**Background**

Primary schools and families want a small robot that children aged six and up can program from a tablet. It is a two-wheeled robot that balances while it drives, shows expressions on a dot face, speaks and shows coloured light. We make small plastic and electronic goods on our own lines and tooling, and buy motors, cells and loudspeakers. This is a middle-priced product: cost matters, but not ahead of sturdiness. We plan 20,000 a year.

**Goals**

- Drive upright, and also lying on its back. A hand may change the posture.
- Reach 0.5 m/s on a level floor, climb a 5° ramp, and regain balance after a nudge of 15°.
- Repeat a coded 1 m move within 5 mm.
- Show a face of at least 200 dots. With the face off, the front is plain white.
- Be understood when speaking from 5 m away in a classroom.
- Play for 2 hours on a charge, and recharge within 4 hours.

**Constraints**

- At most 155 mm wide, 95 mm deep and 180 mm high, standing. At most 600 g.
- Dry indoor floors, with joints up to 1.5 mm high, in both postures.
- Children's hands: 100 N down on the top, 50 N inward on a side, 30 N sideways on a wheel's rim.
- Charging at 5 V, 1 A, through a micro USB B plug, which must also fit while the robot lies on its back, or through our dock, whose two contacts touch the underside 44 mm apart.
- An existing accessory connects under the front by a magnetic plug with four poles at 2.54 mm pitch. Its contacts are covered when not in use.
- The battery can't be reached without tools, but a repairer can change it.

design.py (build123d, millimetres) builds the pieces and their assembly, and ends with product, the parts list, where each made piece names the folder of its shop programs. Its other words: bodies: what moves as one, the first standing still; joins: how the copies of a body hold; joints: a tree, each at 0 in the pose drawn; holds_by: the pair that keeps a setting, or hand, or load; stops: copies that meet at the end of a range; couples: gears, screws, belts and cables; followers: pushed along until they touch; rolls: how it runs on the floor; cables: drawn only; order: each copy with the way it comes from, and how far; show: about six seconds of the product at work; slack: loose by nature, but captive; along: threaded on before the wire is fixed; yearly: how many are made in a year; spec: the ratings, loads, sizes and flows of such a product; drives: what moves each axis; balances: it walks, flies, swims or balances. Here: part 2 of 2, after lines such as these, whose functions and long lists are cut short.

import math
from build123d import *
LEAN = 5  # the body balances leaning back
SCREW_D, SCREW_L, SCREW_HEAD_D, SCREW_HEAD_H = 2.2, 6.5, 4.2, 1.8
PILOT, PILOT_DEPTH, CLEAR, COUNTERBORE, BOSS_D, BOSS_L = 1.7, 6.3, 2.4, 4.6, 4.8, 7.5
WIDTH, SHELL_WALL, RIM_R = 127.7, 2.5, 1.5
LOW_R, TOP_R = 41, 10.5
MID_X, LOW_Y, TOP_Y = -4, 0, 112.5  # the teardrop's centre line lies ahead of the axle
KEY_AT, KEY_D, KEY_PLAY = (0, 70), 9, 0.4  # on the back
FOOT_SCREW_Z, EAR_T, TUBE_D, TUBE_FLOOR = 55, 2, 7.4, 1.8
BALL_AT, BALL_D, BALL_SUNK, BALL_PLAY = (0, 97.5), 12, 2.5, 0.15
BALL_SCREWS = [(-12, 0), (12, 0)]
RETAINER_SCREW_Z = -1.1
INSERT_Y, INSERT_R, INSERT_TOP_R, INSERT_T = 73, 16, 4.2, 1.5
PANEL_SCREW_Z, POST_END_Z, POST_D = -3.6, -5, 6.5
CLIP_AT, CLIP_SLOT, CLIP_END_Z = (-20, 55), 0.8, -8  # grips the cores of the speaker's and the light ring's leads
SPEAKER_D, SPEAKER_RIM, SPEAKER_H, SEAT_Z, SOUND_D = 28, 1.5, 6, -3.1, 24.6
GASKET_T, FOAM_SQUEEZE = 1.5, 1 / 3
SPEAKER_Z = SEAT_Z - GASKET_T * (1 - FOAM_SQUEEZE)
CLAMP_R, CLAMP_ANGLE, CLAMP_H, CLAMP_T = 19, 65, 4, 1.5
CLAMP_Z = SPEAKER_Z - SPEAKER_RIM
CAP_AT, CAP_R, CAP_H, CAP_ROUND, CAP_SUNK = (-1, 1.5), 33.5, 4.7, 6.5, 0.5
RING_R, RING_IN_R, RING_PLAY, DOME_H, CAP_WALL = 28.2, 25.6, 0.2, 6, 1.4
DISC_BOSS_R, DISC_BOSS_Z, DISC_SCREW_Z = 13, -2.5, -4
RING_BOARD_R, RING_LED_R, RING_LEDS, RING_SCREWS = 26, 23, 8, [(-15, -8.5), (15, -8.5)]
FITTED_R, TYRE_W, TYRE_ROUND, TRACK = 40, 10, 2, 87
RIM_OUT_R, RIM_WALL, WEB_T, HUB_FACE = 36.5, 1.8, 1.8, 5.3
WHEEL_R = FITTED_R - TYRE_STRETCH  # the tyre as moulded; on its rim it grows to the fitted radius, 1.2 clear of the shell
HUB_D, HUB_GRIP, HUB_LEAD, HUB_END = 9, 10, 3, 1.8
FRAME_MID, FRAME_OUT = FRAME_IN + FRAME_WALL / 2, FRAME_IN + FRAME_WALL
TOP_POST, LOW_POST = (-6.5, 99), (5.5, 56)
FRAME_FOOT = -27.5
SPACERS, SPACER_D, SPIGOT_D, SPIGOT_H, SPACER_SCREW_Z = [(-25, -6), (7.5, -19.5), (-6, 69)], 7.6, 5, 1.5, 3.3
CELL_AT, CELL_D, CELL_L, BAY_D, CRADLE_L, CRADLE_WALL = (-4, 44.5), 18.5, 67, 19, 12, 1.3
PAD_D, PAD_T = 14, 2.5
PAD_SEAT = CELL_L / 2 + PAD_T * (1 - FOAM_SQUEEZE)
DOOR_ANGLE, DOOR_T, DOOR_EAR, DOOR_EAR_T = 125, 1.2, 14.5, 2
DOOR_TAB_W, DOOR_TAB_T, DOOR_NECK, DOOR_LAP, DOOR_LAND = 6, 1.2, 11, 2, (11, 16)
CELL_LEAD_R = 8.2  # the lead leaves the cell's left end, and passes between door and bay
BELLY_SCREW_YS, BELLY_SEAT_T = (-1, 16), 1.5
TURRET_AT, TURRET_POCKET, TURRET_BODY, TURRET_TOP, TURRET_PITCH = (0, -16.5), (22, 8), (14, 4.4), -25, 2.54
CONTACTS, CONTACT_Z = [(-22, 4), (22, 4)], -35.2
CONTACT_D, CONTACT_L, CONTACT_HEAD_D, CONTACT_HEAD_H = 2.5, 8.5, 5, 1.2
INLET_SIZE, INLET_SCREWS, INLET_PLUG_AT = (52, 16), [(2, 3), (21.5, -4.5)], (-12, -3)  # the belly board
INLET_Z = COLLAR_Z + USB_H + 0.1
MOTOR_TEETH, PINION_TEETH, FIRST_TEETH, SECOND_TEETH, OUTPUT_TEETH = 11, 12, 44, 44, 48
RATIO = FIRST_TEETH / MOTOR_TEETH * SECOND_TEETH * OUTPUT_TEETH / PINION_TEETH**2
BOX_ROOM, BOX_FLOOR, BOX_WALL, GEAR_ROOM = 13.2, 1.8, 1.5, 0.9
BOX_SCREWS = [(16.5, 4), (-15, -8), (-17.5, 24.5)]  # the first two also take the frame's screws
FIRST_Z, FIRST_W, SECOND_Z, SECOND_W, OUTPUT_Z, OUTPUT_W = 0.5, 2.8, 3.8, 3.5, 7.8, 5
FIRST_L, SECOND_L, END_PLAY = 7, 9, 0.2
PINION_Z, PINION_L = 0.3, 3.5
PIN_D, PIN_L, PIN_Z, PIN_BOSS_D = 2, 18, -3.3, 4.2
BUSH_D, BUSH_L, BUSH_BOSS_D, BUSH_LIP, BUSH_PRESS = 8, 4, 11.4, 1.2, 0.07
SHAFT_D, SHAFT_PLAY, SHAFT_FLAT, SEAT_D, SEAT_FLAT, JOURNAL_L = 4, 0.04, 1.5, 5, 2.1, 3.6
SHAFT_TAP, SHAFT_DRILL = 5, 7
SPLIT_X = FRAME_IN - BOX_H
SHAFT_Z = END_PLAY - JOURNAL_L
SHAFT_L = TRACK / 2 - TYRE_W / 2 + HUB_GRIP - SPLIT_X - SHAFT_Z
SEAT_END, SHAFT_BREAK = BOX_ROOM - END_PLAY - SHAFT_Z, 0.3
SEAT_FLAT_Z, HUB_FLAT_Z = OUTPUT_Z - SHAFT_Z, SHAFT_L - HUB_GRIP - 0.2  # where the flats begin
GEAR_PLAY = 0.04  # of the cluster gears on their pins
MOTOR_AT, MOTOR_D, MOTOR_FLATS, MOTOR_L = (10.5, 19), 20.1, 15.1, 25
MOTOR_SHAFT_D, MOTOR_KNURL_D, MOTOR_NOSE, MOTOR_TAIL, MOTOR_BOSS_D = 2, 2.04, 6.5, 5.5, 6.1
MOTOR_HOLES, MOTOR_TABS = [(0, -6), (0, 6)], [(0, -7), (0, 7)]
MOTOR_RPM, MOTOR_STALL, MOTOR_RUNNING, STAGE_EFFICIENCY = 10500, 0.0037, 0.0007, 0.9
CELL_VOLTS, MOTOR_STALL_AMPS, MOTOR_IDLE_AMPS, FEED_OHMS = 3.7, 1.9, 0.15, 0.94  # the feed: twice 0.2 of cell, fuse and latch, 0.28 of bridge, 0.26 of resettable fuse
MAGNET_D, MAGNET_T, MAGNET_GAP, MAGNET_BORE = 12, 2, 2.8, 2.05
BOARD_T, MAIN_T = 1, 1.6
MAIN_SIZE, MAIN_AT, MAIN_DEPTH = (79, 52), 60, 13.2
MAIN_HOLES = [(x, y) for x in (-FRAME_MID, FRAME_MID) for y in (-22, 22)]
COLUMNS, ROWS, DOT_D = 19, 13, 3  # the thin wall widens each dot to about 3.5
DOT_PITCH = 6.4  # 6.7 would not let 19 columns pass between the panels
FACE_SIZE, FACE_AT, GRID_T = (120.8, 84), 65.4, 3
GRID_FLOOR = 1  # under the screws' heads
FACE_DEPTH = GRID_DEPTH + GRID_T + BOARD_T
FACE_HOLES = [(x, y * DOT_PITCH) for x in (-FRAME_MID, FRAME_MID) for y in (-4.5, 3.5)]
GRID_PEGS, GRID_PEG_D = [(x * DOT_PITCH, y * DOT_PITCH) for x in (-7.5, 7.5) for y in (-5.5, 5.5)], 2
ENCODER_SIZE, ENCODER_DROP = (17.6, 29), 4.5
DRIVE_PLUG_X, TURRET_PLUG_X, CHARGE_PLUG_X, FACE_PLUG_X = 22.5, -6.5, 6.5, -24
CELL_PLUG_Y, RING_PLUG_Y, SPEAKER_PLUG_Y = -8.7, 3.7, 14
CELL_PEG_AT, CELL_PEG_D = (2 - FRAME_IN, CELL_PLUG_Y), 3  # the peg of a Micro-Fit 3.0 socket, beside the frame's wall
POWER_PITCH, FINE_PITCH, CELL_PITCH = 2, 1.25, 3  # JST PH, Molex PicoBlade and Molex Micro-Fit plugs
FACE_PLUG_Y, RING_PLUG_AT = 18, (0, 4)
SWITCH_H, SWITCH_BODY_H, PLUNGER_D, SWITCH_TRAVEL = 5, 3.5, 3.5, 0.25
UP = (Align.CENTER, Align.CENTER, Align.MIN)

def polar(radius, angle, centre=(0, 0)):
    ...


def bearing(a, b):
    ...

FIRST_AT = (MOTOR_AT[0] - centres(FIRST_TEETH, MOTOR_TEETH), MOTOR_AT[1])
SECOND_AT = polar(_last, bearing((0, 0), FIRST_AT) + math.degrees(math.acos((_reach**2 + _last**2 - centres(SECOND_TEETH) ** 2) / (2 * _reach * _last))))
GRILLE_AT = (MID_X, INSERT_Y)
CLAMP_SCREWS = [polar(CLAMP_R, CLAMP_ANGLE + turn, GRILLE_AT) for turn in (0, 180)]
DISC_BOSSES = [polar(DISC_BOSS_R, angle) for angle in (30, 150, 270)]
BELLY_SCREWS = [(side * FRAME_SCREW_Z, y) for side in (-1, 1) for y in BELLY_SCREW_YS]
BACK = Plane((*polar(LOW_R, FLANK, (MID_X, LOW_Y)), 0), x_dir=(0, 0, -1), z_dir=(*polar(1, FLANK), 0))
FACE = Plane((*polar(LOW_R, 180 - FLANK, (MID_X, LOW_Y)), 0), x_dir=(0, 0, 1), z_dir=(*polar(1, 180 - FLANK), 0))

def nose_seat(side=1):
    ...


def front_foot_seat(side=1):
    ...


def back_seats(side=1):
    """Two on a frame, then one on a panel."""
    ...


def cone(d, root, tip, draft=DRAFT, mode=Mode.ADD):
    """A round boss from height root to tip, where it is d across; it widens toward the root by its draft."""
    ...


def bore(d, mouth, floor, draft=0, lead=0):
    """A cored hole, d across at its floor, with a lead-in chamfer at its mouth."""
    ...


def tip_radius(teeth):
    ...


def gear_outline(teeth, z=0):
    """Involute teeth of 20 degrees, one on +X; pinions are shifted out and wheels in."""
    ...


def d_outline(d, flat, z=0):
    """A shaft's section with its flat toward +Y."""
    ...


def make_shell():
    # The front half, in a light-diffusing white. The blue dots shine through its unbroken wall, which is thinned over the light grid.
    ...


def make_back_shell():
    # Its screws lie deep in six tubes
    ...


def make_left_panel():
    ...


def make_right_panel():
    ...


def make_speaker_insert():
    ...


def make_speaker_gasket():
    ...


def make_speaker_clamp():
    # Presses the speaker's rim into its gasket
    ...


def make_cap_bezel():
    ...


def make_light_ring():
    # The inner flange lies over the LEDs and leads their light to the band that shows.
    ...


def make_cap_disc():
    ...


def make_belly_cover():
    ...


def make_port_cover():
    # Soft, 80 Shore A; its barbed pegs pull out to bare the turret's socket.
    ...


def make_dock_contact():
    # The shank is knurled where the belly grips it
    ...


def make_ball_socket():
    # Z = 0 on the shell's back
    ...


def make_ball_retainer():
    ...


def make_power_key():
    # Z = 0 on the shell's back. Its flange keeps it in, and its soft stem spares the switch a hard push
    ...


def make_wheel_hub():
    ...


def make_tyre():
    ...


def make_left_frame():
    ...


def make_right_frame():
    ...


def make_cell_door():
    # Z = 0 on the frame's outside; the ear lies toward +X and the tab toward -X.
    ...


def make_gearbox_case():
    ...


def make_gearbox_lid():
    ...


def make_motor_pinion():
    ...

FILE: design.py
def cluster_gear(teeth, width, length):
    with BuildPart() as gear:
        extrude(gear_outline(teeth), width, dir=(0, 0, 1))
        with BuildSketch():
            Circle(tip_radius(teeth) - 2.6)
            Circle(2.5, mode=Mode.SUBTRACT)
        extrude(amount=width - 1.8, mode=Mode.SUBTRACT)
        extrude(gear_outline(PINION_TEETH, width), length - width, dir=(0, 0, 1))
        bore(PIN_D + GEAR_PLAY, length, 0, lead=0.3)
    return gear.part


def make_first_gear():
    return cluster_gear(FIRST_TEETH, FIRST_W, FIRST_L)


def make_second_gear():
    return cluster_gear(SECOND_TEETH, SECOND_W, SECOND_L)


def make_output_gear():
    with BuildPart() as gear:
        extrude(gear_outline(OUTPUT_TEETH), OUTPUT_W, dir=(0, 0, 1))
        for z in (0, OUTPUT_W - 1.5):
            with BuildSketch(Plane.XY.offset(z)):
                Circle(tip_radius(OUTPUT_TEETH) - 2.6)
                Circle(SEAT_D / 2 + 2, mode=Mode.SUBTRACT)
            extrude(amount=1.5, mode=Mode.SUBTRACT)
        extrude(d_outline(SEAT_D - 0.08, SEAT_FLAT), OUTPUT_W, dir=(0, 0, 1), mode=Mode.SUBTRACT)
    return gear.part


def make_wheel_shaft():
    with BuildPart() as shaft:
        cone(SHAFT_D - SHAFT_PLAY, 0, SHAFT_L, 0)
        ends = shaft.faces().sort_by(Axis.Z)
        chamfer(ends[0].edges() + ends[-1].edges(), SHAFT_BREAK)
        cone(SEAT_D, JOURNAL_L, SEAT_END, 0)
        with Locations((0, SEAT_FLAT + 1, SEAT_FLAT_Z), (0, SHAFT_FLAT + 1, HUB_FLAT_Z), (0, -SHAFT_FLAT - 1, HUB_FLAT_Z)):
            Box(SEAT_D, 2, SHAFT_L, align=UP, mode=Mode.SUBTRACT)
        bore(2, SHAFT_L, SHAFT_L - SHAFT_TAP, lead=0.1)  # M2
        bore(1.6, SHAFT_L, SHAFT_L - SHAFT_DRILL)
    return shaft.part


def make_light_grid():
    with BuildPart() as grid:
        with BuildSketch():
            RectangleRounded(*FACE_SIZE, 2)
            with GridLocations(DOT_PITCH, DOT_PITCH, COLUMNS, ROWS):
                Circle(DOT_D / 2, mode=Mode.SUBTRACT)
        extrude(amount=GRID_T)
        with Locations(*FACE_HOLES):
            bore(SCREW_HEAD_D + 0.2, GRID_T, GRID_FLOOR)
            bore(CLEAR, GRID_T, 0)
        with Locations(*GRID_PEGS):
            cone(GRID_PEG_D - 0.2, 0, -1.4, 0)
            cone(GRID_PEG_D - 0.8, -1.4, -1.7, 45)
    return grid.part


def make_cell_pad():
    with BuildPart() as pad:
        Cylinder(PAD_D / 2, PAD_T, align=UP)
    return pad.part


def make_main_board():
    with BuildPart() as board:
        with BuildSketch():
            RectangleRounded(*MAIN_SIZE, 2)
            for holes, d in ((MAIN_HOLES, CLEAR), ([CELL_PEG_AT], CELL_PEG_D)):
                with Locations(*holes):
                    Circle(d / 2, mode=Mode.SUBTRACT)
        extrude(amount=MAIN_T)
    return board.part


def make_face_board():
    with BuildPart() as board:
        with BuildSketch():
            RectangleRounded(*FACE_SIZE, 2)
            for holes, d in ((FACE_HOLES, CLEAR), (GRID_PEGS, GRID_PEG_D)):
                with Locations(*holes):
                    Circle(d / 2, mode=Mode.SUBTRACT)
        extrude(amount=BOARD_T)
    return board.part


def make_belly_board():
    with BuildPart() as board:
        with BuildSketch():
            RectangleRounded(*INLET_SIZE, 2)
            for holes, d in ((INLET_SCREWS, CLEAR), (CONTACTS, CONTACT_D + 0.2)):
                with Locations(*holes):
                    Circle(d / 2, mode=Mode.SUBTRACT)
        extrude(amount=MAIN_T)
    return board.part


def make_ring_board():
    with BuildPart() as board:
        with BuildSketch():
            Circle(RING_BOARD_R)
            for holes, d in ((RING_SCREWS, CLEAR), (DISC_BOSSES, BOSS_D + 0.7)):
                with Locations(*holes):
                    Circle(d / 2, mode=Mode.SUBTRACT)
        extrude(amount=BOARD_T)
    return board.part


def make_encoder_board():
    with BuildPart() as board:
        with BuildSketch():
            with Locations((0, -ENCODER_DROP)):
                RectangleRounded(*ENCODER_SIZE, 2)
            for holes, d in (([(0, 0)], MOTOR_BOSS_D + 0.2), (MOTOR_TABS, 1.7)):
                with Locations(*holes):
                    Circle(d / 2, mode=Mode.SUBTRACT)
        extrude(amount=BOARD_T)
    return board.part


# ---------------------------------------------------------------- bought

def pan_screw(d, length, head_d, head_h, point):
    with BuildPart() as screw:
        with BuildSketch(Plane.XZ):
            Polygon((0, -length), (max(d / 2 - point, 0.2), -length), (d / 2, point - length), (d / 2, 0), (head_d / 2, 0), (head_d / 2, head_h / 2), (head_d / 3, head_h), (0, head_h), align=None)
        revolve(axis=Axis.Z)
        with Locations((0, 0, head_h)):
            Box(d, 0.5, 2, mode=Mode.SUBTRACT)
            Box(0.5, d, 2, mode=Mode.SUBTRACT)
    return screw.part


def make_motor():
    with BuildPart() as motor:
        with BuildSketch():
            Circle(MOTOR_D / 2)
            Rectangle(MOTOR_FLATS, MOTOR_D + 1, mode=Mode.INTERSECT)
        extrude(amount=-MOTOR_L)
        cone(MOTOR_BOSS_D, -MOTOR_L - 1.5, 1.6, 0)
        with Locations(*[(x, y, -MOTOR_L - 2.2) for x, y in MOTOR_TABS]):
            Box(1.5, 0.3, 2.2, align=UP)
        bore(MOTOR_SHAFT_D + 0.04, 2, -MOTOR_L - 2)
        with Locations(*MOTOR_HOLES):
            bore(2, 0, -3)  # M2
    return motor.part


def make_motor_shaft():
    with BuildPart() as shaft:
        cone(MOTOR_SHAFT_D, -MOTOR_L - MOTOR_TAIL, MOTOR_NOSE, 0)
        chamfer(shaft.edges().filter_by(GeomType.CIRCLE), 0.2)
        cone(MOTOR_KNURL_D, BOX_FLOOR + PINION_Z, BOX_FLOOR + PINION_Z + PINION_L, 0)
    return shaft.part


def sleeve(outside, inside, length):
    with BuildPart() as part:
        Cylinder(outside / 2, length, align=UP)
        if inside:
            bore(inside, 0, length)
        chamfer(part.edges().filter_by(GeomType.CIRCLE), 0.2)
    return part.part


def make_cell():
    with BuildPart() as cell:
        Cylinder(CELL_D / 2, CELL_L)
        fillet(cell.edges().filter_by(GeomType.CIRCLE), 0.8)
    return cell.part


def make_speaker():
    with BuildPart() as speaker:
        with BuildSketch(Plane.XZ):
            rim = SPEAKER_D / 2
            Polygon((0, -0.5), (5, -1.4), (rim - 2, -0.5), (rim - 2, 0), (rim, 0), (rim, -SPEAKER_RIM), (rim - 2.3, -SPEAKER_RIM), (rim - 3, -3.2), (8, -3.2), (8, -SPEAKER_H), (0, -SPEAKER_H), align=None)
        revolve(axis=Axis.Z)
        with Locations((0, -9.5, -3.5)):
            Box(6, 2, 0.6)  # solder pads
    return speaker.part


def make_ball():
    with BuildPart() as ball:
        Sphere(BALL_D / 2)
    return ball.part


def make_power_switch():
    with BuildPart() as body:
        Box(6, 6, SWITCH_BODY_H, align=UP)
        with GridLocations(7.4, 4.5, 2, 2):
            Box(1.6, 0.7, 0.3, align=UP)
        bore(PLUNGER_D + 0.2, SWITCH_BODY_H, SWITCH_BODY_H - 0.8 - SWITCH_TRAVEL)
    return body.part


def make_switch_plunger():
    with BuildPart() as plunger:
        cone(PLUNGER_D, SWITCH_BODY_H - 0.8, SWITCH_H, 0)
        chamfer(plunger.faces().sort_by(Axis.Z)[-1].edges(), 0.15)
    return plunger.part


def make_turret_socket():
    with BuildPart() as socket:
        with BuildSketch():
            SlotOverall(*TURRET_BODY)
        extrude(amount=-3)
        with BuildSketch():
            SlotOverall(TURRET_BODY[0] + 5, TURRET_BODY[1] + 2.5)
        extrude(amount=1)
        with GridLocations(TURRET_PITCH, 1, 4, 1):
            cone(0.8, 1, 3, 0)
            bore(1.5, -3, -2.8)
    return socket.part


# ---------------------------------------------------------------- places

BODY = Pos(0, 0, WHEEL_R) * Rot(-LEAN, 0, 0)
LEFT = BODY * Plane.YZ.location
RIGHT = BODY * Rot(0, 0, 180) * Plane.YZ.location
FLIP = Rot(0, 180, 0)
SIDES = [(LEFT, 1), (RIGHT, -1)]  # the second number turns an X of the side view round for the right side
BOXES = [side * Pos(0, 0, SPLIT_X) for side, _ in SIDES]
MOTORS = [box * Pos(*MOTOR_AT, -BOX_FLOOR) for box in BOXES]
ENCODERS = [motor * Pos(0, 0, -MOTOR_L) * FLIP for motor in MOTORS]
WHEELS = [side * Pos(0, 0, TRACK / 2) for side, _ in SIDES]
PANELS = [side * Pos(0, 0, WIDTH / 2) for side, _ in SIDES]
ON_BACK, ON_FACE = LEFT * BACK.location, LEFT * FACE.location
MAIN = ON_BACK * Pos(0, MAIN_AT, -MAIN_DEPTH)
DISPLAY = ON_FACE * Pos(0, FACE_AT, -FACE_DEPTH)
INLET = BODY * Pos(0, 0, INLET_Z)
BALL_UNIT = ON_BACK * Pos(*BALL_AT)
SWITCH = ON_BACK * Pos(*KEY_AT, MAIN_T - MAIN_DEPTH)
DOOR = LEFT * Pos(*CELL_AT, FRAME_OUT) * Rot(0, 0, DOOR_ANGLE)


def on_panels(points, z=0):
    return [panel * Pos(hand * x, y, z) for panel, (_, hand) in zip(PANELS, SIDES) for x, y in points]


def on_caps(points=((0, 0),), z=0):
    return [cap * Pos(x, y, z) for cap in on_panels([CAP_AT]) for x, y in points]


def meshed(wheel_at, teeth, turned, pinion_at, pinion=PINION_TEETH):
    """How far a pinion is turned to lie in the gaps of a wheel."""
    toward = bearing(wheel_at, pinion_at)
    return toward + 180 + (180 - (turned - toward) * teeth) / pinion


SECOND_TURN = meshed((0, 0), OUTPUT_TEETH, 0, SECOND_AT)
FIRST_TURN = meshed(SECOND_AT, SECOND_TEETH, SECOND_TURN, FIRST_AT)
PINION_TURN = meshed(FIRST_AT, FIRST_TEETH, FIRST_TURN, MOTOR_AT, MOTOR_TEETH)

if __name__ == "__main__":
    def copies(piece, places):
        return [place * piece for place in places]

    screw = pan_screw(SCREW_D, SCREW_L, SCREW_HEAD_D, SCREW_HEAD_H, 1.75)
    assembly = Compound(children=[
        LEFT * make_shell(),  # Shell-1
        LEFT * make_back_shell(),  # Back shell-1
        PANELS[0] * make_left_panel(),  # Left panel-1
        PANELS[1] * make_right_panel(),  # Right panel-1
        *copies(make_speaker_insert(), on_panels([GRILLE_AT])),  # Speaker insert
        *copies(make_speaker_gasket(), on_panels([GRILLE_AT], SEAT_Z - GASKET_T)),  # Speaker gasket
        *copies(make_speaker(), on_panels([GRILLE_AT], SPEAKER_Z)),  # Speaker
        *copies(make_speaker_clamp(), [at * Rot(0, 0, hand * CLAMP_ANGLE) for at, (_, hand) in zip(on_panels([GRILLE_AT], CLAMP_Z), SIDES)]),  # Speaker clamp
        *copies(make_cap_bezel(), on_caps()),  # Cap bezel
        *copies(make_light_ring(), on_caps()),  # Light ring
        *copies(make_cap_disc(), on_caps()),  # Cap disc
        *copies(make_ring_board(), on_caps(z=-CAP_SUNK)),  # Ring board
        BODY * make_belly_cover(),  # Belly cover-1
        BODY * make_port_cover(),  # Port cover-1
        BODY * Pos(*TURRET_AT, TURRET_TOP) * make_turret_socket(),  # Turret socket-1
        *copies(make_dock_contact(), [BODY * Pos(*at, CONTACT_Z) for at in CONTACTS]),  # Dock contact
        INLET * make_belly_board(),  # Belly board-1
        BALL_UNIT * make_ball_socket(),  # Ball socket-1
        BALL_UNIT * make_ball_retainer(),  # Ball retainer-1
        BALL_UNIT * Pos(0, 0, -BALL_SUNK) * make_ball(),  # Ball-1
        LEFT * make_left_frame(),  # Left frame-1
        RIGHT * make_right_frame(),  # Right frame-1
        LEFT * Pos(*CELL_AT) * make_cell(),  # Cell-1
        *copies(make_cell_pad(), [side * Pos(hand * CELL_AT[0], CELL_AT[1], PAD_SEAT - PAD_T) for side, hand in SIDES]),  # Cell pad
        DOOR * make_cell_door(),  # Cell door-1
        MAIN * make_main_board(),  # Main board-1
        SWITCH * make_power_switch(),  # Power switch-1
        SWITCH * make_switch_plunger(),  # Switch plunger-1
        ON_BACK * Pos(*KEY_AT) * make_power_key(),  # Power key-1
        DISPLAY * make_face_board(),  # Face board-1
        DISPLAY * Pos(0, 0, BOARD_T) * make_light_grid(),  # Light grid-1
        *copies(make_gearbox_case(), BOXES),  # Gearbox case
        *copies(make_gearbox_lid(), BOXES),  # Gearbox lid
        *copies(sleeve(BUSH_D, SHAFT_D, BUSH_L), [box * Pos(0, 0, z) for box in BOXES for z in (BOX_ROOM, -BUSH_L)]),  # Bush
        *copies(sleeve(PIN_D, 0, PIN_L), [box * Pos(*at, PIN_Z) for box in BOXES for at in (FIRST_AT, SECOND_AT)]),  # Gear pin
        *copies(make_motor(), MOTORS),  # Motor
        *copies(make_motor_shaft(), MOTORS),  # Motor shaft
        *copies(make_encoder_board(), ENCODERS),  # Encoder board
        *copies(sleeve(MAGNET_D, MAGNET_BORE, MAGNET_T), [at * Pos(0, 0, MAGNET_GAP) for at in ENCODERS]),  # Encoder magnet
        *copies(make_motor_pinion(), [box * Pos(*MOTOR_AT, PINION_Z) * Rot(0, 0, PINION_TURN) for box in BOXES]),  # Motor pinion
        *copies(make_first_gear(), [box * Pos(*FIRST_AT, FIRST_Z) * Rot(0, 0, FIRST_TURN) for box in BOXES]),  # First gear
        *copies(make_second_gear(), [box * Pos(*SECOND_AT, SECOND_Z) * Rot(0, 0, SECOND_TURN) for box in BOXES]),  # Second gear
        *copies(make_output_gear(), [box * Pos(0, 0, OUTPUT_Z) for box in BOXES]),  # Output gear
        *copies(make_wheel_shaft(), [box * Pos(0, 0, SHAFT_Z) for box in BOXES]),  # Wheel shaft
        *copies(make_wheel_hub(), WHEELS),  # Wheel hub
        *copies(make_tyre(), WHEELS),  # Tyre
        *copies(pan_screw(2, 6, 4, 1.6, 0.25), [wheel * Pos(0, 0, HUB_GRIP + HUB_END - TYRE_W / 2) for wheel in WHEELS]),  # Wheel screw
        *copies(pan_screw(2, 4, 4, 1.6, 0.25), [motor * Pos(*at, BOX_FLOOR) for motor in MOTORS for at in MOTOR_HOLES]),  # Motor screw
        *copies(screw, [box * Pos(*at, -BOX_FLOOR) * FLIP for box in BOXES for at in BOX_SCREWS]),  # Lid screw
        *copies(screw, [side * Pos(*at, FRAME_OUT) for side, _ in SIDES for at in BOX_SCREWS[:2]]),  # Drive screw
        *copies(screw, [LEFT * Pos(*at, SPACER_SCREW_Z) for at in SPACERS]),  # Frame screw
        DOOR * Pos(DOOR_EAR, 0, DOOR_EAR_T) * screw,  # Door screw-1
        *copies(screw, [MAIN * Pos(*at, MAIN_T) for at in MAIN_HOLES]),  # Main board screw
        *copies(screw, [DISPLAY * Pos(*at, BOARD_T + GRID_FLOOR) for at in FACE_HOLES]),  # Face board screw
        *copies(screw, [BALL_UNIT * Pos(*at, RETAINER_SCREW_Z) for at in BALL_SCREWS]),  # Retainer screw
        *copies(screw, [BODY * Pos(*at, FRAME_FOOT - BELLY_SEAT_T) * FLIP for at in BELLY_SCREWS]),  # Belly screw
        *copies(screw, [at * FLIP for at in on_panels(CLAMP_SCREWS, CLAMP_Z - CLAMP_H)]),  # Speaker screw
        *copies(screw, on_caps(RING_SCREWS, BOARD_T - CAP_SUNK)),  # Ring board screw
        *copies(screw, [at * FLIP for at in on_caps(DISC_BOSSES, DISC_SCREW_Z)]),  # Cap screw
        *copies(screw, on_panels([TOP_POST], PANEL_SCREW_Z)),  # Panel screw
        *copies(screw, [INLET * Pos(*at, MAIN_T) for at in INLET_SCREWS]),  # Belly board screw
        *copies(screw, [LEFT * seat(side) * Pos(0, 0, -EAR_T) * FLIP for seat in (nose_seat, front_foot_seat) for side in (1, -1)]),  # Front shell screw
        *copies(screw, [LEFT * seat * Pos(0, 0, TUBE_FLOOR) for side in (1, -1) for seat in back_seats(side)]),  # Back shell screw
    ])


def spot(place, *xyz):
    return [round(v, 3) for v in (place * Pos(*xyz)).position]


def way(place, *xyz):
    return [round(v, 5) for v in (place * Pos(*xyz)).position - place.position]


def lead(d, colours, *points):
    """The cores of one lead, side by side on the body, through points (place, position, direction, step from core to core)."""
    middle = (len(colours) - 1) / 2
    return [{"d": d, "finish": f"{colour} plastic",
             "through": [["body", spot(place, *(Vector(at) + Vector(step) * (k - middle))), way(place, *Vector(heading).normalized())] for place, at, heading, step in points]}
            for k, colour in enumerate(colours)]


def made(name, material, finish):
    return {name: {"folder": name.lower().replace(" ", "_"), "material": material, "finish": finish}}


def named(name, count, first=1):
    return [f"{name}-{k}" for k in range(first, first + count)]


def put(names, place=None, heading=(0, 0, 1), travel=15):
    names = [names] if isinstance(names, str) else names
    return {"put": names, "from": way(place, *heading), "travel": travel} if place else {"put": names}


IN = (0, 0, -1)
HANDS = [("left", 1), ("right", 2)]
MOTOR_UNIT = "brushed DC motor 130, 3.7 V, 10500 rpm, 1.9 A at stall, two M2 holes in front, shaft at both ends, knurled in front"
SWITCH_UNIT = "tactile switch 6 x 6 x 5, surface mount, 3.2 N"
GREY, PALE = "#8a8a8a plastic", "#d4d4d4 plastic"
GEARING = RATIO * STAGE_EFFICIENCY**3
PEAK_AMPS = CELL_VOLTS / (CELL_VOLTS / MOTOR_STALL_AMPS + FEED_OHMS)
MOTOR_PEAK = MOTOR_STALL * (PEAK_AMPS - MOTOR_IDLE_AMPS) / (MOTOR_STALL_AMPS - MOTOR_IDLE_AMPS)
KEY_TRAVEL = KEY_PLAY + SWITCH_TRAVEL
MAIN_EDGE_X, MAIN_EDGE_Y, PLUG_Z = MAIN_SIZE[0] / 2, MAIN_SIZE[1] / 2, MAIN_T + 2.2
ACROSS = (1, 0, 0)  # cores that lie side by side


def drive_steps(hand, k):
    box = BOXES[k - 1]
    return [
        {"group": f"{hand} case", "steps": [put(f"Gearbox case-{k}"), put(f"Bush-{2 * k - 1}", box, IN, 25)]},
        {"group": f"{hand} output", "steps": [put(f"Wheel shaft-{k}"), put(f"Output gear-{k}", box, travel=25)]},
        {"group": f"{hand} drive", "steps": [
            put(f"Gearbox lid-{k}"), put(f"Bush-{2 * k}", box), put(named("Gear pin", 2, 2 * k - 1), box, travel=20),
            put([f"Motor-{k}", f"Motor shaft-{k}"], box, IN), put(named("Motor screw", 2, 2 * k - 1), box), put(f"Motor pinion-{k}", box),
            put(f"First gear-{k}", box, travel=20), put(f"Second gear-{k}", box), put(f"@{hand} output", box, travel=20), put(f"@{hand} case", box, travel=30),
            put(named("Lid screw", 3, 3 * k - 2), box, IN, 10), put(f"Encoder board-{k}", box, IN), put(f"Encoder magnet-{k}", box, IN)]},
        {"group": f"{hand} half", "steps": [put(f"{hand.title()} frame-1"), put(f"@{hand} drive", box, IN, 45), put(named("Drive screw", 2, 2 * k - 1), box)]},
        {"group": f"{hand} wheel", "steps": [put(f"Wheel hub-{k}"), put(f"Tyre-{k}", box)]},
        {"group": f"{hand} side", "steps": [
            put(f"{hand.title()} panel-1"), *[put(f"{name}-{k}", box, IN) for name in ("Speaker gasket", "Speaker", "Speaker clamp")],
            put(named("Speaker screw", 2, 2 * k - 1), box, IN),
            put(f"Ring board-{k}", box), put(named("Ring board screw", 2, 2 * k - 1), box), put(f"Cap bezel-{k}", box), put(f"Light ring-{k}", box),
            put(f"Cap disc-{k}", box), put(named("Cap screw", 3, 3 * k - 2), box, IN)]},
    ]


def drive_joints(hand, k):
    axes = [("wheel", (0, 0)), ("second gear", SECOND_AT), ("first gear", FIRST_AT), ("rotor", MOTOR_AT)]
    return [{"name": f"{hand} {name}", "type": "hinge", "on": "body", "moves": f"{hand} {name}", "at": spot(BOXES[k - 1], *at, BOX_ROOM / 2), "axis": [1, 0, 0]} for name, at in axes]

def side_leads(k):
    """Both leads are plugged in from the open back."""
    panel, cap, hand = PANELS[k - 1], on_caps()[k - 1], SIDES[k - 1][1]
    socket = lambda y: (MAIN, (-hand * MAIN_EDGE_X, y, PLUG_Z), (-hand, 0, 0), (0, FINE_PITCH, 0))
    over = lambda *vectors: (panel, *((hand * x, y, z) for x, y, z in vectors))
    clip = lambda z: over((*CLIP_AT, z), (0, -1, 0), (0, 0, 0.9))
    speaker = lead(0.9, ("red", "black")[::-hand], socket(SPEAKER_PLUG_Y), over((0, 79, -17.5), (-1, -0.2, 0.1), (0, 1, 0)), over((-16, 68, -13), (-0.5, -1, 0.6), (-0.5, 0.5, 0.7)), clip(-6.5),
                   over((-15, 47, -9), (1, 0, -0.6), (0, 0, 1)), over((-8, 56, -17.5), (0.3, 1, 0), (1, 0, 0)), over((MID_X, INSERT_Y - 9.5, SPEAKER_Z - 3.8), (0, 0, 1), (4, 0, 0)))
    ring = lead(0.9, ("red", "green", "black")[::-hand], socket(RING_PLUG_Y), over((2, 72, -14.5), (-1, 0.2, 0.2), (0.2, 1, 0)), over((-14, 70, -11.5), (-1, -0.5, 0.2), (-0.5, 0.8, 0)),
                over((-20, 62, -5.5), (-0.1, -1, 0.6), (-0.3, 0.3, 0.9)), clip(-3.6), over((-15, 38, -4), (0.6, -1, 0), (-0.6, -0.4, 0.6)), over((-2, 20, -4), (0.2, -1, 0), (-1, 0, 0)),
                (cap, (*RING_PLUG_AT, -2.3), (0, -1, 0.1), (-hand * FINE_PITCH, 0, 0)))
    return speaker + ring


def low_socket(x, pitch):
    return MAIN, (x, -MAIN_EDGE_Y, PLUG_Z), (0, 1, 0), (-pitch, 0, 0)


def drive_lead(k):
    hand = SIDES[k - 1][1]
    x, y = -hand * 5, hand * MOTOR_AT[0]
    under = [] if hand > 0 else [(BODY, (x + 2, 0, -10), (0, 1, 0), ACROSS)]
    return lead(0.9, ("black", "green", "yellow", "blue", "white", "red"), (BODY, (x, y, 0), (0, 0, -1), (0, -hand * POWER_PITCH, 0)), *under,
                (BODY, (1.3 * x, 20.5, -9), (0, 1, 0.1), ACROSS), (BODY, (2 * x, 29, 2), (-hand * 0.3, 0, 1), ACROSS), low_socket(hand * DRIVE_PLUG_X, POWER_PITCH))


def cell_lead():
    """Out through the bay beside the door, and round into the socket on the main board's left edge."""
    x, y = polar(CELL_LEAD_R, 0, CELL_AT)
    return lead(1.5, ("red", "black", "white"), (LEFT, (x - 0.1, y, CELL_L / 2), (0, 0, 1), (0, 1.6, 0)), (LEFT, (x, y + 0.5, FRAME_OUT + 9), (0.1, 0.1, 1), (0, 1.6, 0)),
                (LEFT, (x + 6, y + 4.5, FRAME_OUT + 17), (1, 1, 0), (-0.6, 1.9, 0)), (MAIN, (-MAIN_EDGE_X - 6, CELL_PLUG_Y, PLUG_Z), (1, 0, 0), (0, CELL_PITCH, 0)),
                (MAIN, (-MAIN_EDGE_X + 5, CELL_PLUG_Y, PLUG_Z), (1, 0, 0), (0, CELL_PITCH, 0)))


product = {
    "name": "Self-balancing coding robot",
    "yearly": 20000,
    "pieces": {
        **made("Shell", "PC", "#f6f6f6 plastic"), **made("Back shell", "PC", "#f6f6f6 plastic"),
        **made("Left panel", "ABS", GREY), **made("Right panel", "ABS", GREY), **made("Speaker insert", "ABS", GREY),
        # The light rings are milky, and take the colour of their LEDs
        **made("Cap bezel", "ABS", "#949494 plastic"), **made("Light ring", "PC", "#18e418 plastic"), **made("Cap disc", "ABS", "#bcbcbc paint"),
        **made("Belly cover", "ABS", PALE), **made("Port cover", "TPE", "#6e6e6e plastic"), **made("Power key", "TPE", GREY),
        **made("Wheel hub", "ABS", PALE), **made("Tyre", "rubber NR", "black rubber"),
        **made("Left frame", "PA6-GF30", "black plastic"), **made("Right frame", "PA6-GF30", "black plastic"), **made("Cell door", "ABS", "black plastic"),
        **made("Speaker gasket", "foam", "black foam"), **made("Speaker clamp", "ABS", "black plastic"), **made("Light grid", "ABS", "black plastic"),
        **made("Ball socket", "acetal (POM)", "white plastic"), **made("Ball retainer", "acetal (POM)", "white plastic"),
        **made("Gearbox case", "PA6-GF30", "#303030 plastic"), **made("Gearbox lid", "PA6-GF30", "#303030 plastic"),
        **made("Motor pinion", "brass C360", "brass"), **made("First gear", "acetal (POM)", "white plastic"),
        **made("Second gear", "PA6", "#efe6c8 plastic"), **made("Output gear", "acetal (POM)", "white plastic"),
        **made("Wheel shaft", "free-cutting steel 11SMnPb30", "steel"), **made("Dock contact", "brass C260", "gold"), **made("Cell pad", "foam", "black foam"),
        **made("Main board", "FR4", "green"), **made("Face board", "FR4", "black"), **made("Ring board", "FR4", "white"), **made("Encoder board", "FR4", "green"),
        **made("Belly board", "FR4", "green"),
        "Motor": {"bought": MOTOR_UNIT, "material": "steel", "finish": "zinc steel", "grams": 16.6,
                  "threads": [{"male": False, "d": 2, "pitch": 0.4, "from": [*at, 0], "to": [*at, -3]} for at in MOTOR_HOLES]},
        "Motor shaft": {"bought": MOTOR_UNIT, "material": "steel", "finish": "steel", "grams": 0.9},
        "Encoder magnet": {"bought": "ring magnet 12 x 2.05 x 2, bonded ferrite, 12 poles", "material": "bonded ferrite", "finish": "dark grey plastic", "grams": 0.8},
        "Bush": {"bought": "sintered bronze bush 4 x 8 x 4", "material": "sintered bronze SINT-A50, oil-soaked", "finish": "bronze, brass-coloured", "grams": 1.0},
        "Gear pin": {"bought": f"ISO2338 {PIN_D}x{PIN_L}"},
        "Ball": {"bought": "ground polyamide ball 12", "material": "PA6", "finish": "white plastic", "grams": 1.0},
        "Cell": {"bought": "lithium-ion cell 18650, 3.7 V, 2000 mAh, with protection board for 6 A, thermistor and three leads of 20 AWG", "material": "steel", "finish": "#3a6fc4 plastic", "grams": 45},
        "Speaker": {"bought": "loudspeaker 28 x 6, 4 ohm, 2 W", "material": "steel", "finish": "black", "grams": 8},
        "Power switch": {"bought": SWITCH_UNIT, "material": "PA6", "finish": "black plastic", "grams": 0.25},
        "Switch plunger": {"bought": SWITCH_UNIT, "material": "acetal (POM)", "finish": "grey plastic", "grams": 0.04},
        "Turret socket": {"bought": "magnetic contact socket, 4 poles at 2.54, 2 A", "material": "PA6-GF30", "finish": "black plastic", "grams": 1.2},
        # These two come with a locking patch on the thread, which their names leave out
        "Wheel screw": {"bought": "ISO7045 M2x6"}, "Motor screw": {"bought": "ISO7045 M2x4"},
        **{f"{use} screw": {"bought": f"TAPPING {SCREW_D}x{SCREW_L}"}
           for use in ("Lid", "Drive", "Frame", "Door", "Main board", "Face board", "Retainer", "Belly", "Speaker", "Ring board", "Cap", "Panel",
                       "Belly board", "Front shell", "Back shell")},
    },
    "bodies": {
        "body": ["Left frame-1"],
        **{f"{hand} wheel": [f"{name}-{k}" for name in ("Wheel hub", "Tyre", "Wheel screw", "Wheel shaft", "Output gear")] for hand, k in HANDS},
        **{f"{hand} second gear": [f"Second gear-{k}"] for hand, k in HANDS},
        **{f"{hand} first gear": [f"First gear-{k}"] for hand, k in HANDS},
        **{f"{hand} rotor": [f"{name}-{k}" for name in ("Motor shaft", "Motor pinion", "Encoder magnet")] for hand, k in HANDS},
        "ball": ["Ball-1"],
        "key": ["Power key-1"],
        "plunger": ["Switch plunger-1"],
    },
    "joins": [
        *[join for hand, k in HANDS for join in (
            [f"Bush-{2 * k - 1}", f"Gearbox case-{k}", "press"], [f"Bush-{2 * k}", f"Gearbox lid-{k}", "press"],
            [f"Gear pin-{2 * k - 1}", f"Gearbox lid-{k}", "press"], [f"Gear pin-{2 * k}", f"Gearbox lid-{k}", "press"],
            [f"Motor pinion-{k}", f"Motor shaft-{k}", "press"], [f"Encoder magnet-{k}", f"Motor shaft-{k}", "glue"],
            [f"Encoder board-{k}", f"Motor-{k}", "solder"], [f"Output gear-{k}", f"Wheel shaft-{k}", "press"], [f"Tyre-{k}", f"Wheel hub-{k}", "press"],
            [f"Wheel hub-{k}", f"Wheel shaft-{k}", "press"], [f"Speaker insert-{k}", f"{hand.title()} panel-1", "snap"],
            [f"Dock contact-{k}", "Belly cover-1", "press"], [f"Dock contact-{k}", "Belly board-1", "solder"])],
        ["Cell pad-1", "Cell door-1", "glue"], ["Cell pad-2", "Right frame-1", "glue"], ["Power switch-1", "Main board-1", "solder"],
        ["Port cover-1", "Belly cover-1", "snap"], ["Turret socket-1", "Belly cover-1", "glue"],
    ],
    # It drives upright or lying on its ball; a hand lays it down and stands it up, and the controller follows.
    "joints": [
        *[joint for hand, k in HANDS for joint in drive_joints(hand, k)],
        {"name": "ball", "type": "ball", "on": "body", "moves": "ball", "at": spot(BALL_UNIT, 0, 0, -BALL_SUNK), "axis": [1, 0, 0], "slack": True},
        *[{"name": name, "type": "slide", "on": "body", "moves": body, "at": spot(SWITCH, 0, 0, SWITCH_H), "axis": way(SWITCH, *IN), "range": [0, travel], "holds_by": "hand"}
          for name, body, travel in (("power key", "key", KEY_TRAVEL), ("switch", "plunger", SWITCH_TRAVEL))],
    ],
    "followers": [{"joint": "switch", "between": ["Switch plunger-1", "Power key-1"], "toward": -1}],
    "stops": [{"joint": "power key", "at": 0, "between": ["Power key-1", "Back shell-1"]},
              {"joint": "power key", "at": KEY_TRAVEL, "between": ["Power key-1", "Switch plunger-1"]},
              {"joint": "switch", "at": SWITCH_TRAVEL, "between": ["Switch plunger-1", "Power switch-1"]}],
    "couples": [couple for hand, k in HANDS for couple in (
        {"follows": f"{hand} second gear", "drive": f"{hand} wheel", "ratio": -OUTPUT_TEETH / PINION_TEETH, "between": [f"Second gear-{k}", f"Output gear-{k}"]},
        {"follows": f"{hand} first gear", "drive": f"{hand} second gear", "ratio": -SECOND_TEETH / PINION_TEETH, "between": [f"First gear-{k}", f"Second gear-{k}"]},
        {"follows": f"{hand} rotor", "drive": f"{hand} first gear", "ratio": -FIRST_TEETH / MOTOR_TEETH, "between": [f"Motor pinion-{k}", f"First gear-{k}"]})],
    "drives": [{"joint": f"{hand} wheel", "by": [f"Motor-{k}", f"Motor shaft-{k}"], "rated": round(MOTOR_RUNNING * GEARING, 3), "peak": round(MOTOR_PEAK * GEARING, 3),
                "speed": round(6 * MOTOR_RPM / RATIO), "brake": False} for hand, k in HANDS],
    "balances": True,
    "rolls": {"along": [0, -1, 0], "wheels": [[f"{hand} wheel", f"Tyre-{k}"] for hand, k in HANDS]},
    # Rails: VIN, 5 V 1 A from the belly board's micro USB socket or dock contacts (3 A diodes, two-core lead, built for 1.8 A), feeds the 0.75 A charger, which stops outside 3 to 44 C at the cell.
    #   The rest of it runs controller, Wi-Fi module and the charge sign on the face; the rings stay dark meanwhile.
    #   VBAT, 3.0 to 4.2 V from the protected cell (20 AWG lead with thermistor, Micro-Fit plug for 7 A), passes a 5 A fuse and the power latch to VSYS.
    #   VSYS, 0.8 A in play and 5 A for moments: H-bridges, amplifiers, boost converter, and the turret socket behind a resettable fuse (its signals behind 1 k each).
    #   +4V3, 1.3 A at most from the boost converter, which holds it down to 2.3 V in, or through a diode from VIN while it charges: face, light rings, step-down converter.
    #   +3V3, 0.6 A from the step-down converter, and so free of the motors' dips: Wi-Fi module, controller, inertial sensor, encoders.
    # Motors: one DRV8212P each, 4 A at peak from 1.65 V up, for 1.3 A at stall; a resettable fuse holds 0.5 A and trips at 1 A. The six-core drive leads also serve the encoders.
    # Speakers: one MAX98357A each, by two-core leads. Light rings: three-core leads. Face: HT1632C on its own board, by a flat cable with its contacts on opposite sides.
    # The power key works a switch on the main board: that stops the H-bridges, and the controller then drops the latch. There are no brakes or fans.
    "cables": [
        *drive_lead(1), *drive_lead(2), *side_leads(1), *side_leads(2), *cell_lead(),
        *lead(0.3, ["white"] * 8, (MAIN, (FACE_PLUG_X, MAIN_EDGE_Y, MAIN_T + 0.9), (0, 1, 0), (-1, 0, 0)), (BODY, (-FACE_PLUG_X, MID_X, 99), (0, -1, 0), ACROSS),
              (DISPLAY, (-FACE_PLUG_X, FACE_PLUG_Y, -0.9), (0, -1, 0), ACROSS)),
        *lead(0.8, ("black", "yellow", "green", "red"), (BODY, (*TURRET_AT, TURRET_TOP + 3), (0, 0, 1), (TURRET_PITCH, 0, 0)), (BODY, (0, -5, -13), (0, 1, 0), ACROSS),
              (BODY, (0, 21, -11), (0, 1, 0.3), ACROSS), (BODY, (2, 31, 3), (0, -0.1, 1), ACROSS), low_socket(TURRET_PLUG_X, FINE_PITCH)),
        *lead(1, ("black", "red"), (INLET, (*INLET_PLUG_AT, MAIN_T + 6), (0, 0, 1), (POWER_PITCH, 0, 0)), (BODY, (-11, 6, -13), (0, 1, 0), (1.2, 0, 0)),
              (BODY, (-8, 25, -12), (0.2, 1, 0.6), (1.2, 0, 0)), (BODY, (-4.5, 31.5, 3), (0, -0.1, 1), (1.2, 0, 0)), low_socket(CHARGE_PLUG_X, POWER_PITCH)),
    ],
    # Six screws take the back shell off and bare every plug, the cell's too; four more, reached from there, free the front shell.
    # A panel then comes off by the screw under its insert, and a wheel by its own. The cell is built in: a repairer draws it out by its door, behind the left wheel.
    "order": [
        *[step for hand, k in HANDS for step in drive_steps(hand, k)],
        {"group": "main", "steps": [put("Main board-1"), put(["Power switch-1", "Switch plunger-1"], MAIN)]},
        {"group": "door", "steps": [put("Cell door-1"), put("Cell pad-1", DOOR, IN)]},
        {"group": "belly", "steps": [
            put("Belly cover-1"), put(named("Dock contact", 2), BODY, IN), put("Belly board-1", BODY), put(named("Belly board screw", 2), BODY),
            put("Turret socket-1", BODY), put("Port cover-1", BODY, IN)]},
        {"group": "back", "steps": [
            put("Ball socket-1"), put("Back shell-1", ON_BACK, travel=40), put("Ball-1", ON_BACK), put("Ball retainer-1", ON_BACK), put(named("Retainer screw", 2), ON_BACK),
            put("Power key-1", ON_BACK, IN, 25)]},
        put("@right half"), put("Cell pad-2", LEFT, travel=40), put("@left half", LEFT, travel=70), put(named("Frame screw", 3), LEFT, travel=45),
        put("@main", MAIN), put(named("Main board screw", 4), MAIN), put("Cell-1", LEFT, travel=100),
        {"put": ["@door"], "path": [way(DOOR, DOOR_LAP, 0, 0), way(DOOR, 0, 0, 30)]}, put("Door screw-1", DOOR, travel=30),
        put("Face board-1", DISPLAY), put("Light grid-1", DISPLAY), put(named("Face board screw", 4), DISPLAY),
        put("@belly", BODY, IN, 25), put(named("Belly screw", 4), BODY, IN),
        *[put(name, SIDES[k - 1][0], travel=25) for hand, k in HANDS for name in (f"@{hand} wheel", f"Wheel screw-{k}", f"@{hand} side", f"Panel screw-{k}")],
        put("Shell-1", ON_FACE, travel=40), put(named("Front shell screw", 4), ON_FACE, IN, 70),
        put("@back", ON_BACK, travel=40), put(named("Back shell screw", 6), ON_BACK, travel=20),
        *[put(f"Speaker insert-{k}", SIDES[k - 1][0], travel=20) for hand, k in HANDS],
    ],
    "show": [
        {"move": {"power key": KEY_TRAVEL}, "seconds": 0.3},
        {"light": True, "move": {"power key": 0}, "seconds": 0.5},
        {"move": {"roll": 300}, "seconds": 2},
        {"move": {"roll": -150}, "seconds": 2.4},
        {"move": {"roll": 0}, "seconds": 1.2},
    ],
    "spec": {"size": [WIDTH + 2 * DOME_H, 85, 163], "grams": 550, "volts": CELL_VOLTS, "watts": 3, "run_hours": 2, "loads": [
        {"on": "Shell-1", "newtons": 100, "way": [0, 0, -1], "at": spot(BODY, 0, MID_X - 1, TOP_Y + TOP_R)},
        {"on": "Cap disc-1", "newtons": 50, "way": [-1, 0, 0], "at": spot(on_caps()[0], 0, 0, DOME_H)},
        {"on": "Wheel hub-1", "newtons": 30, "way": [-1, 0, 0], "at": spot(WHEELS[0], 0, -RIM_OUT_R + 1, HUB_FACE)}]},
}
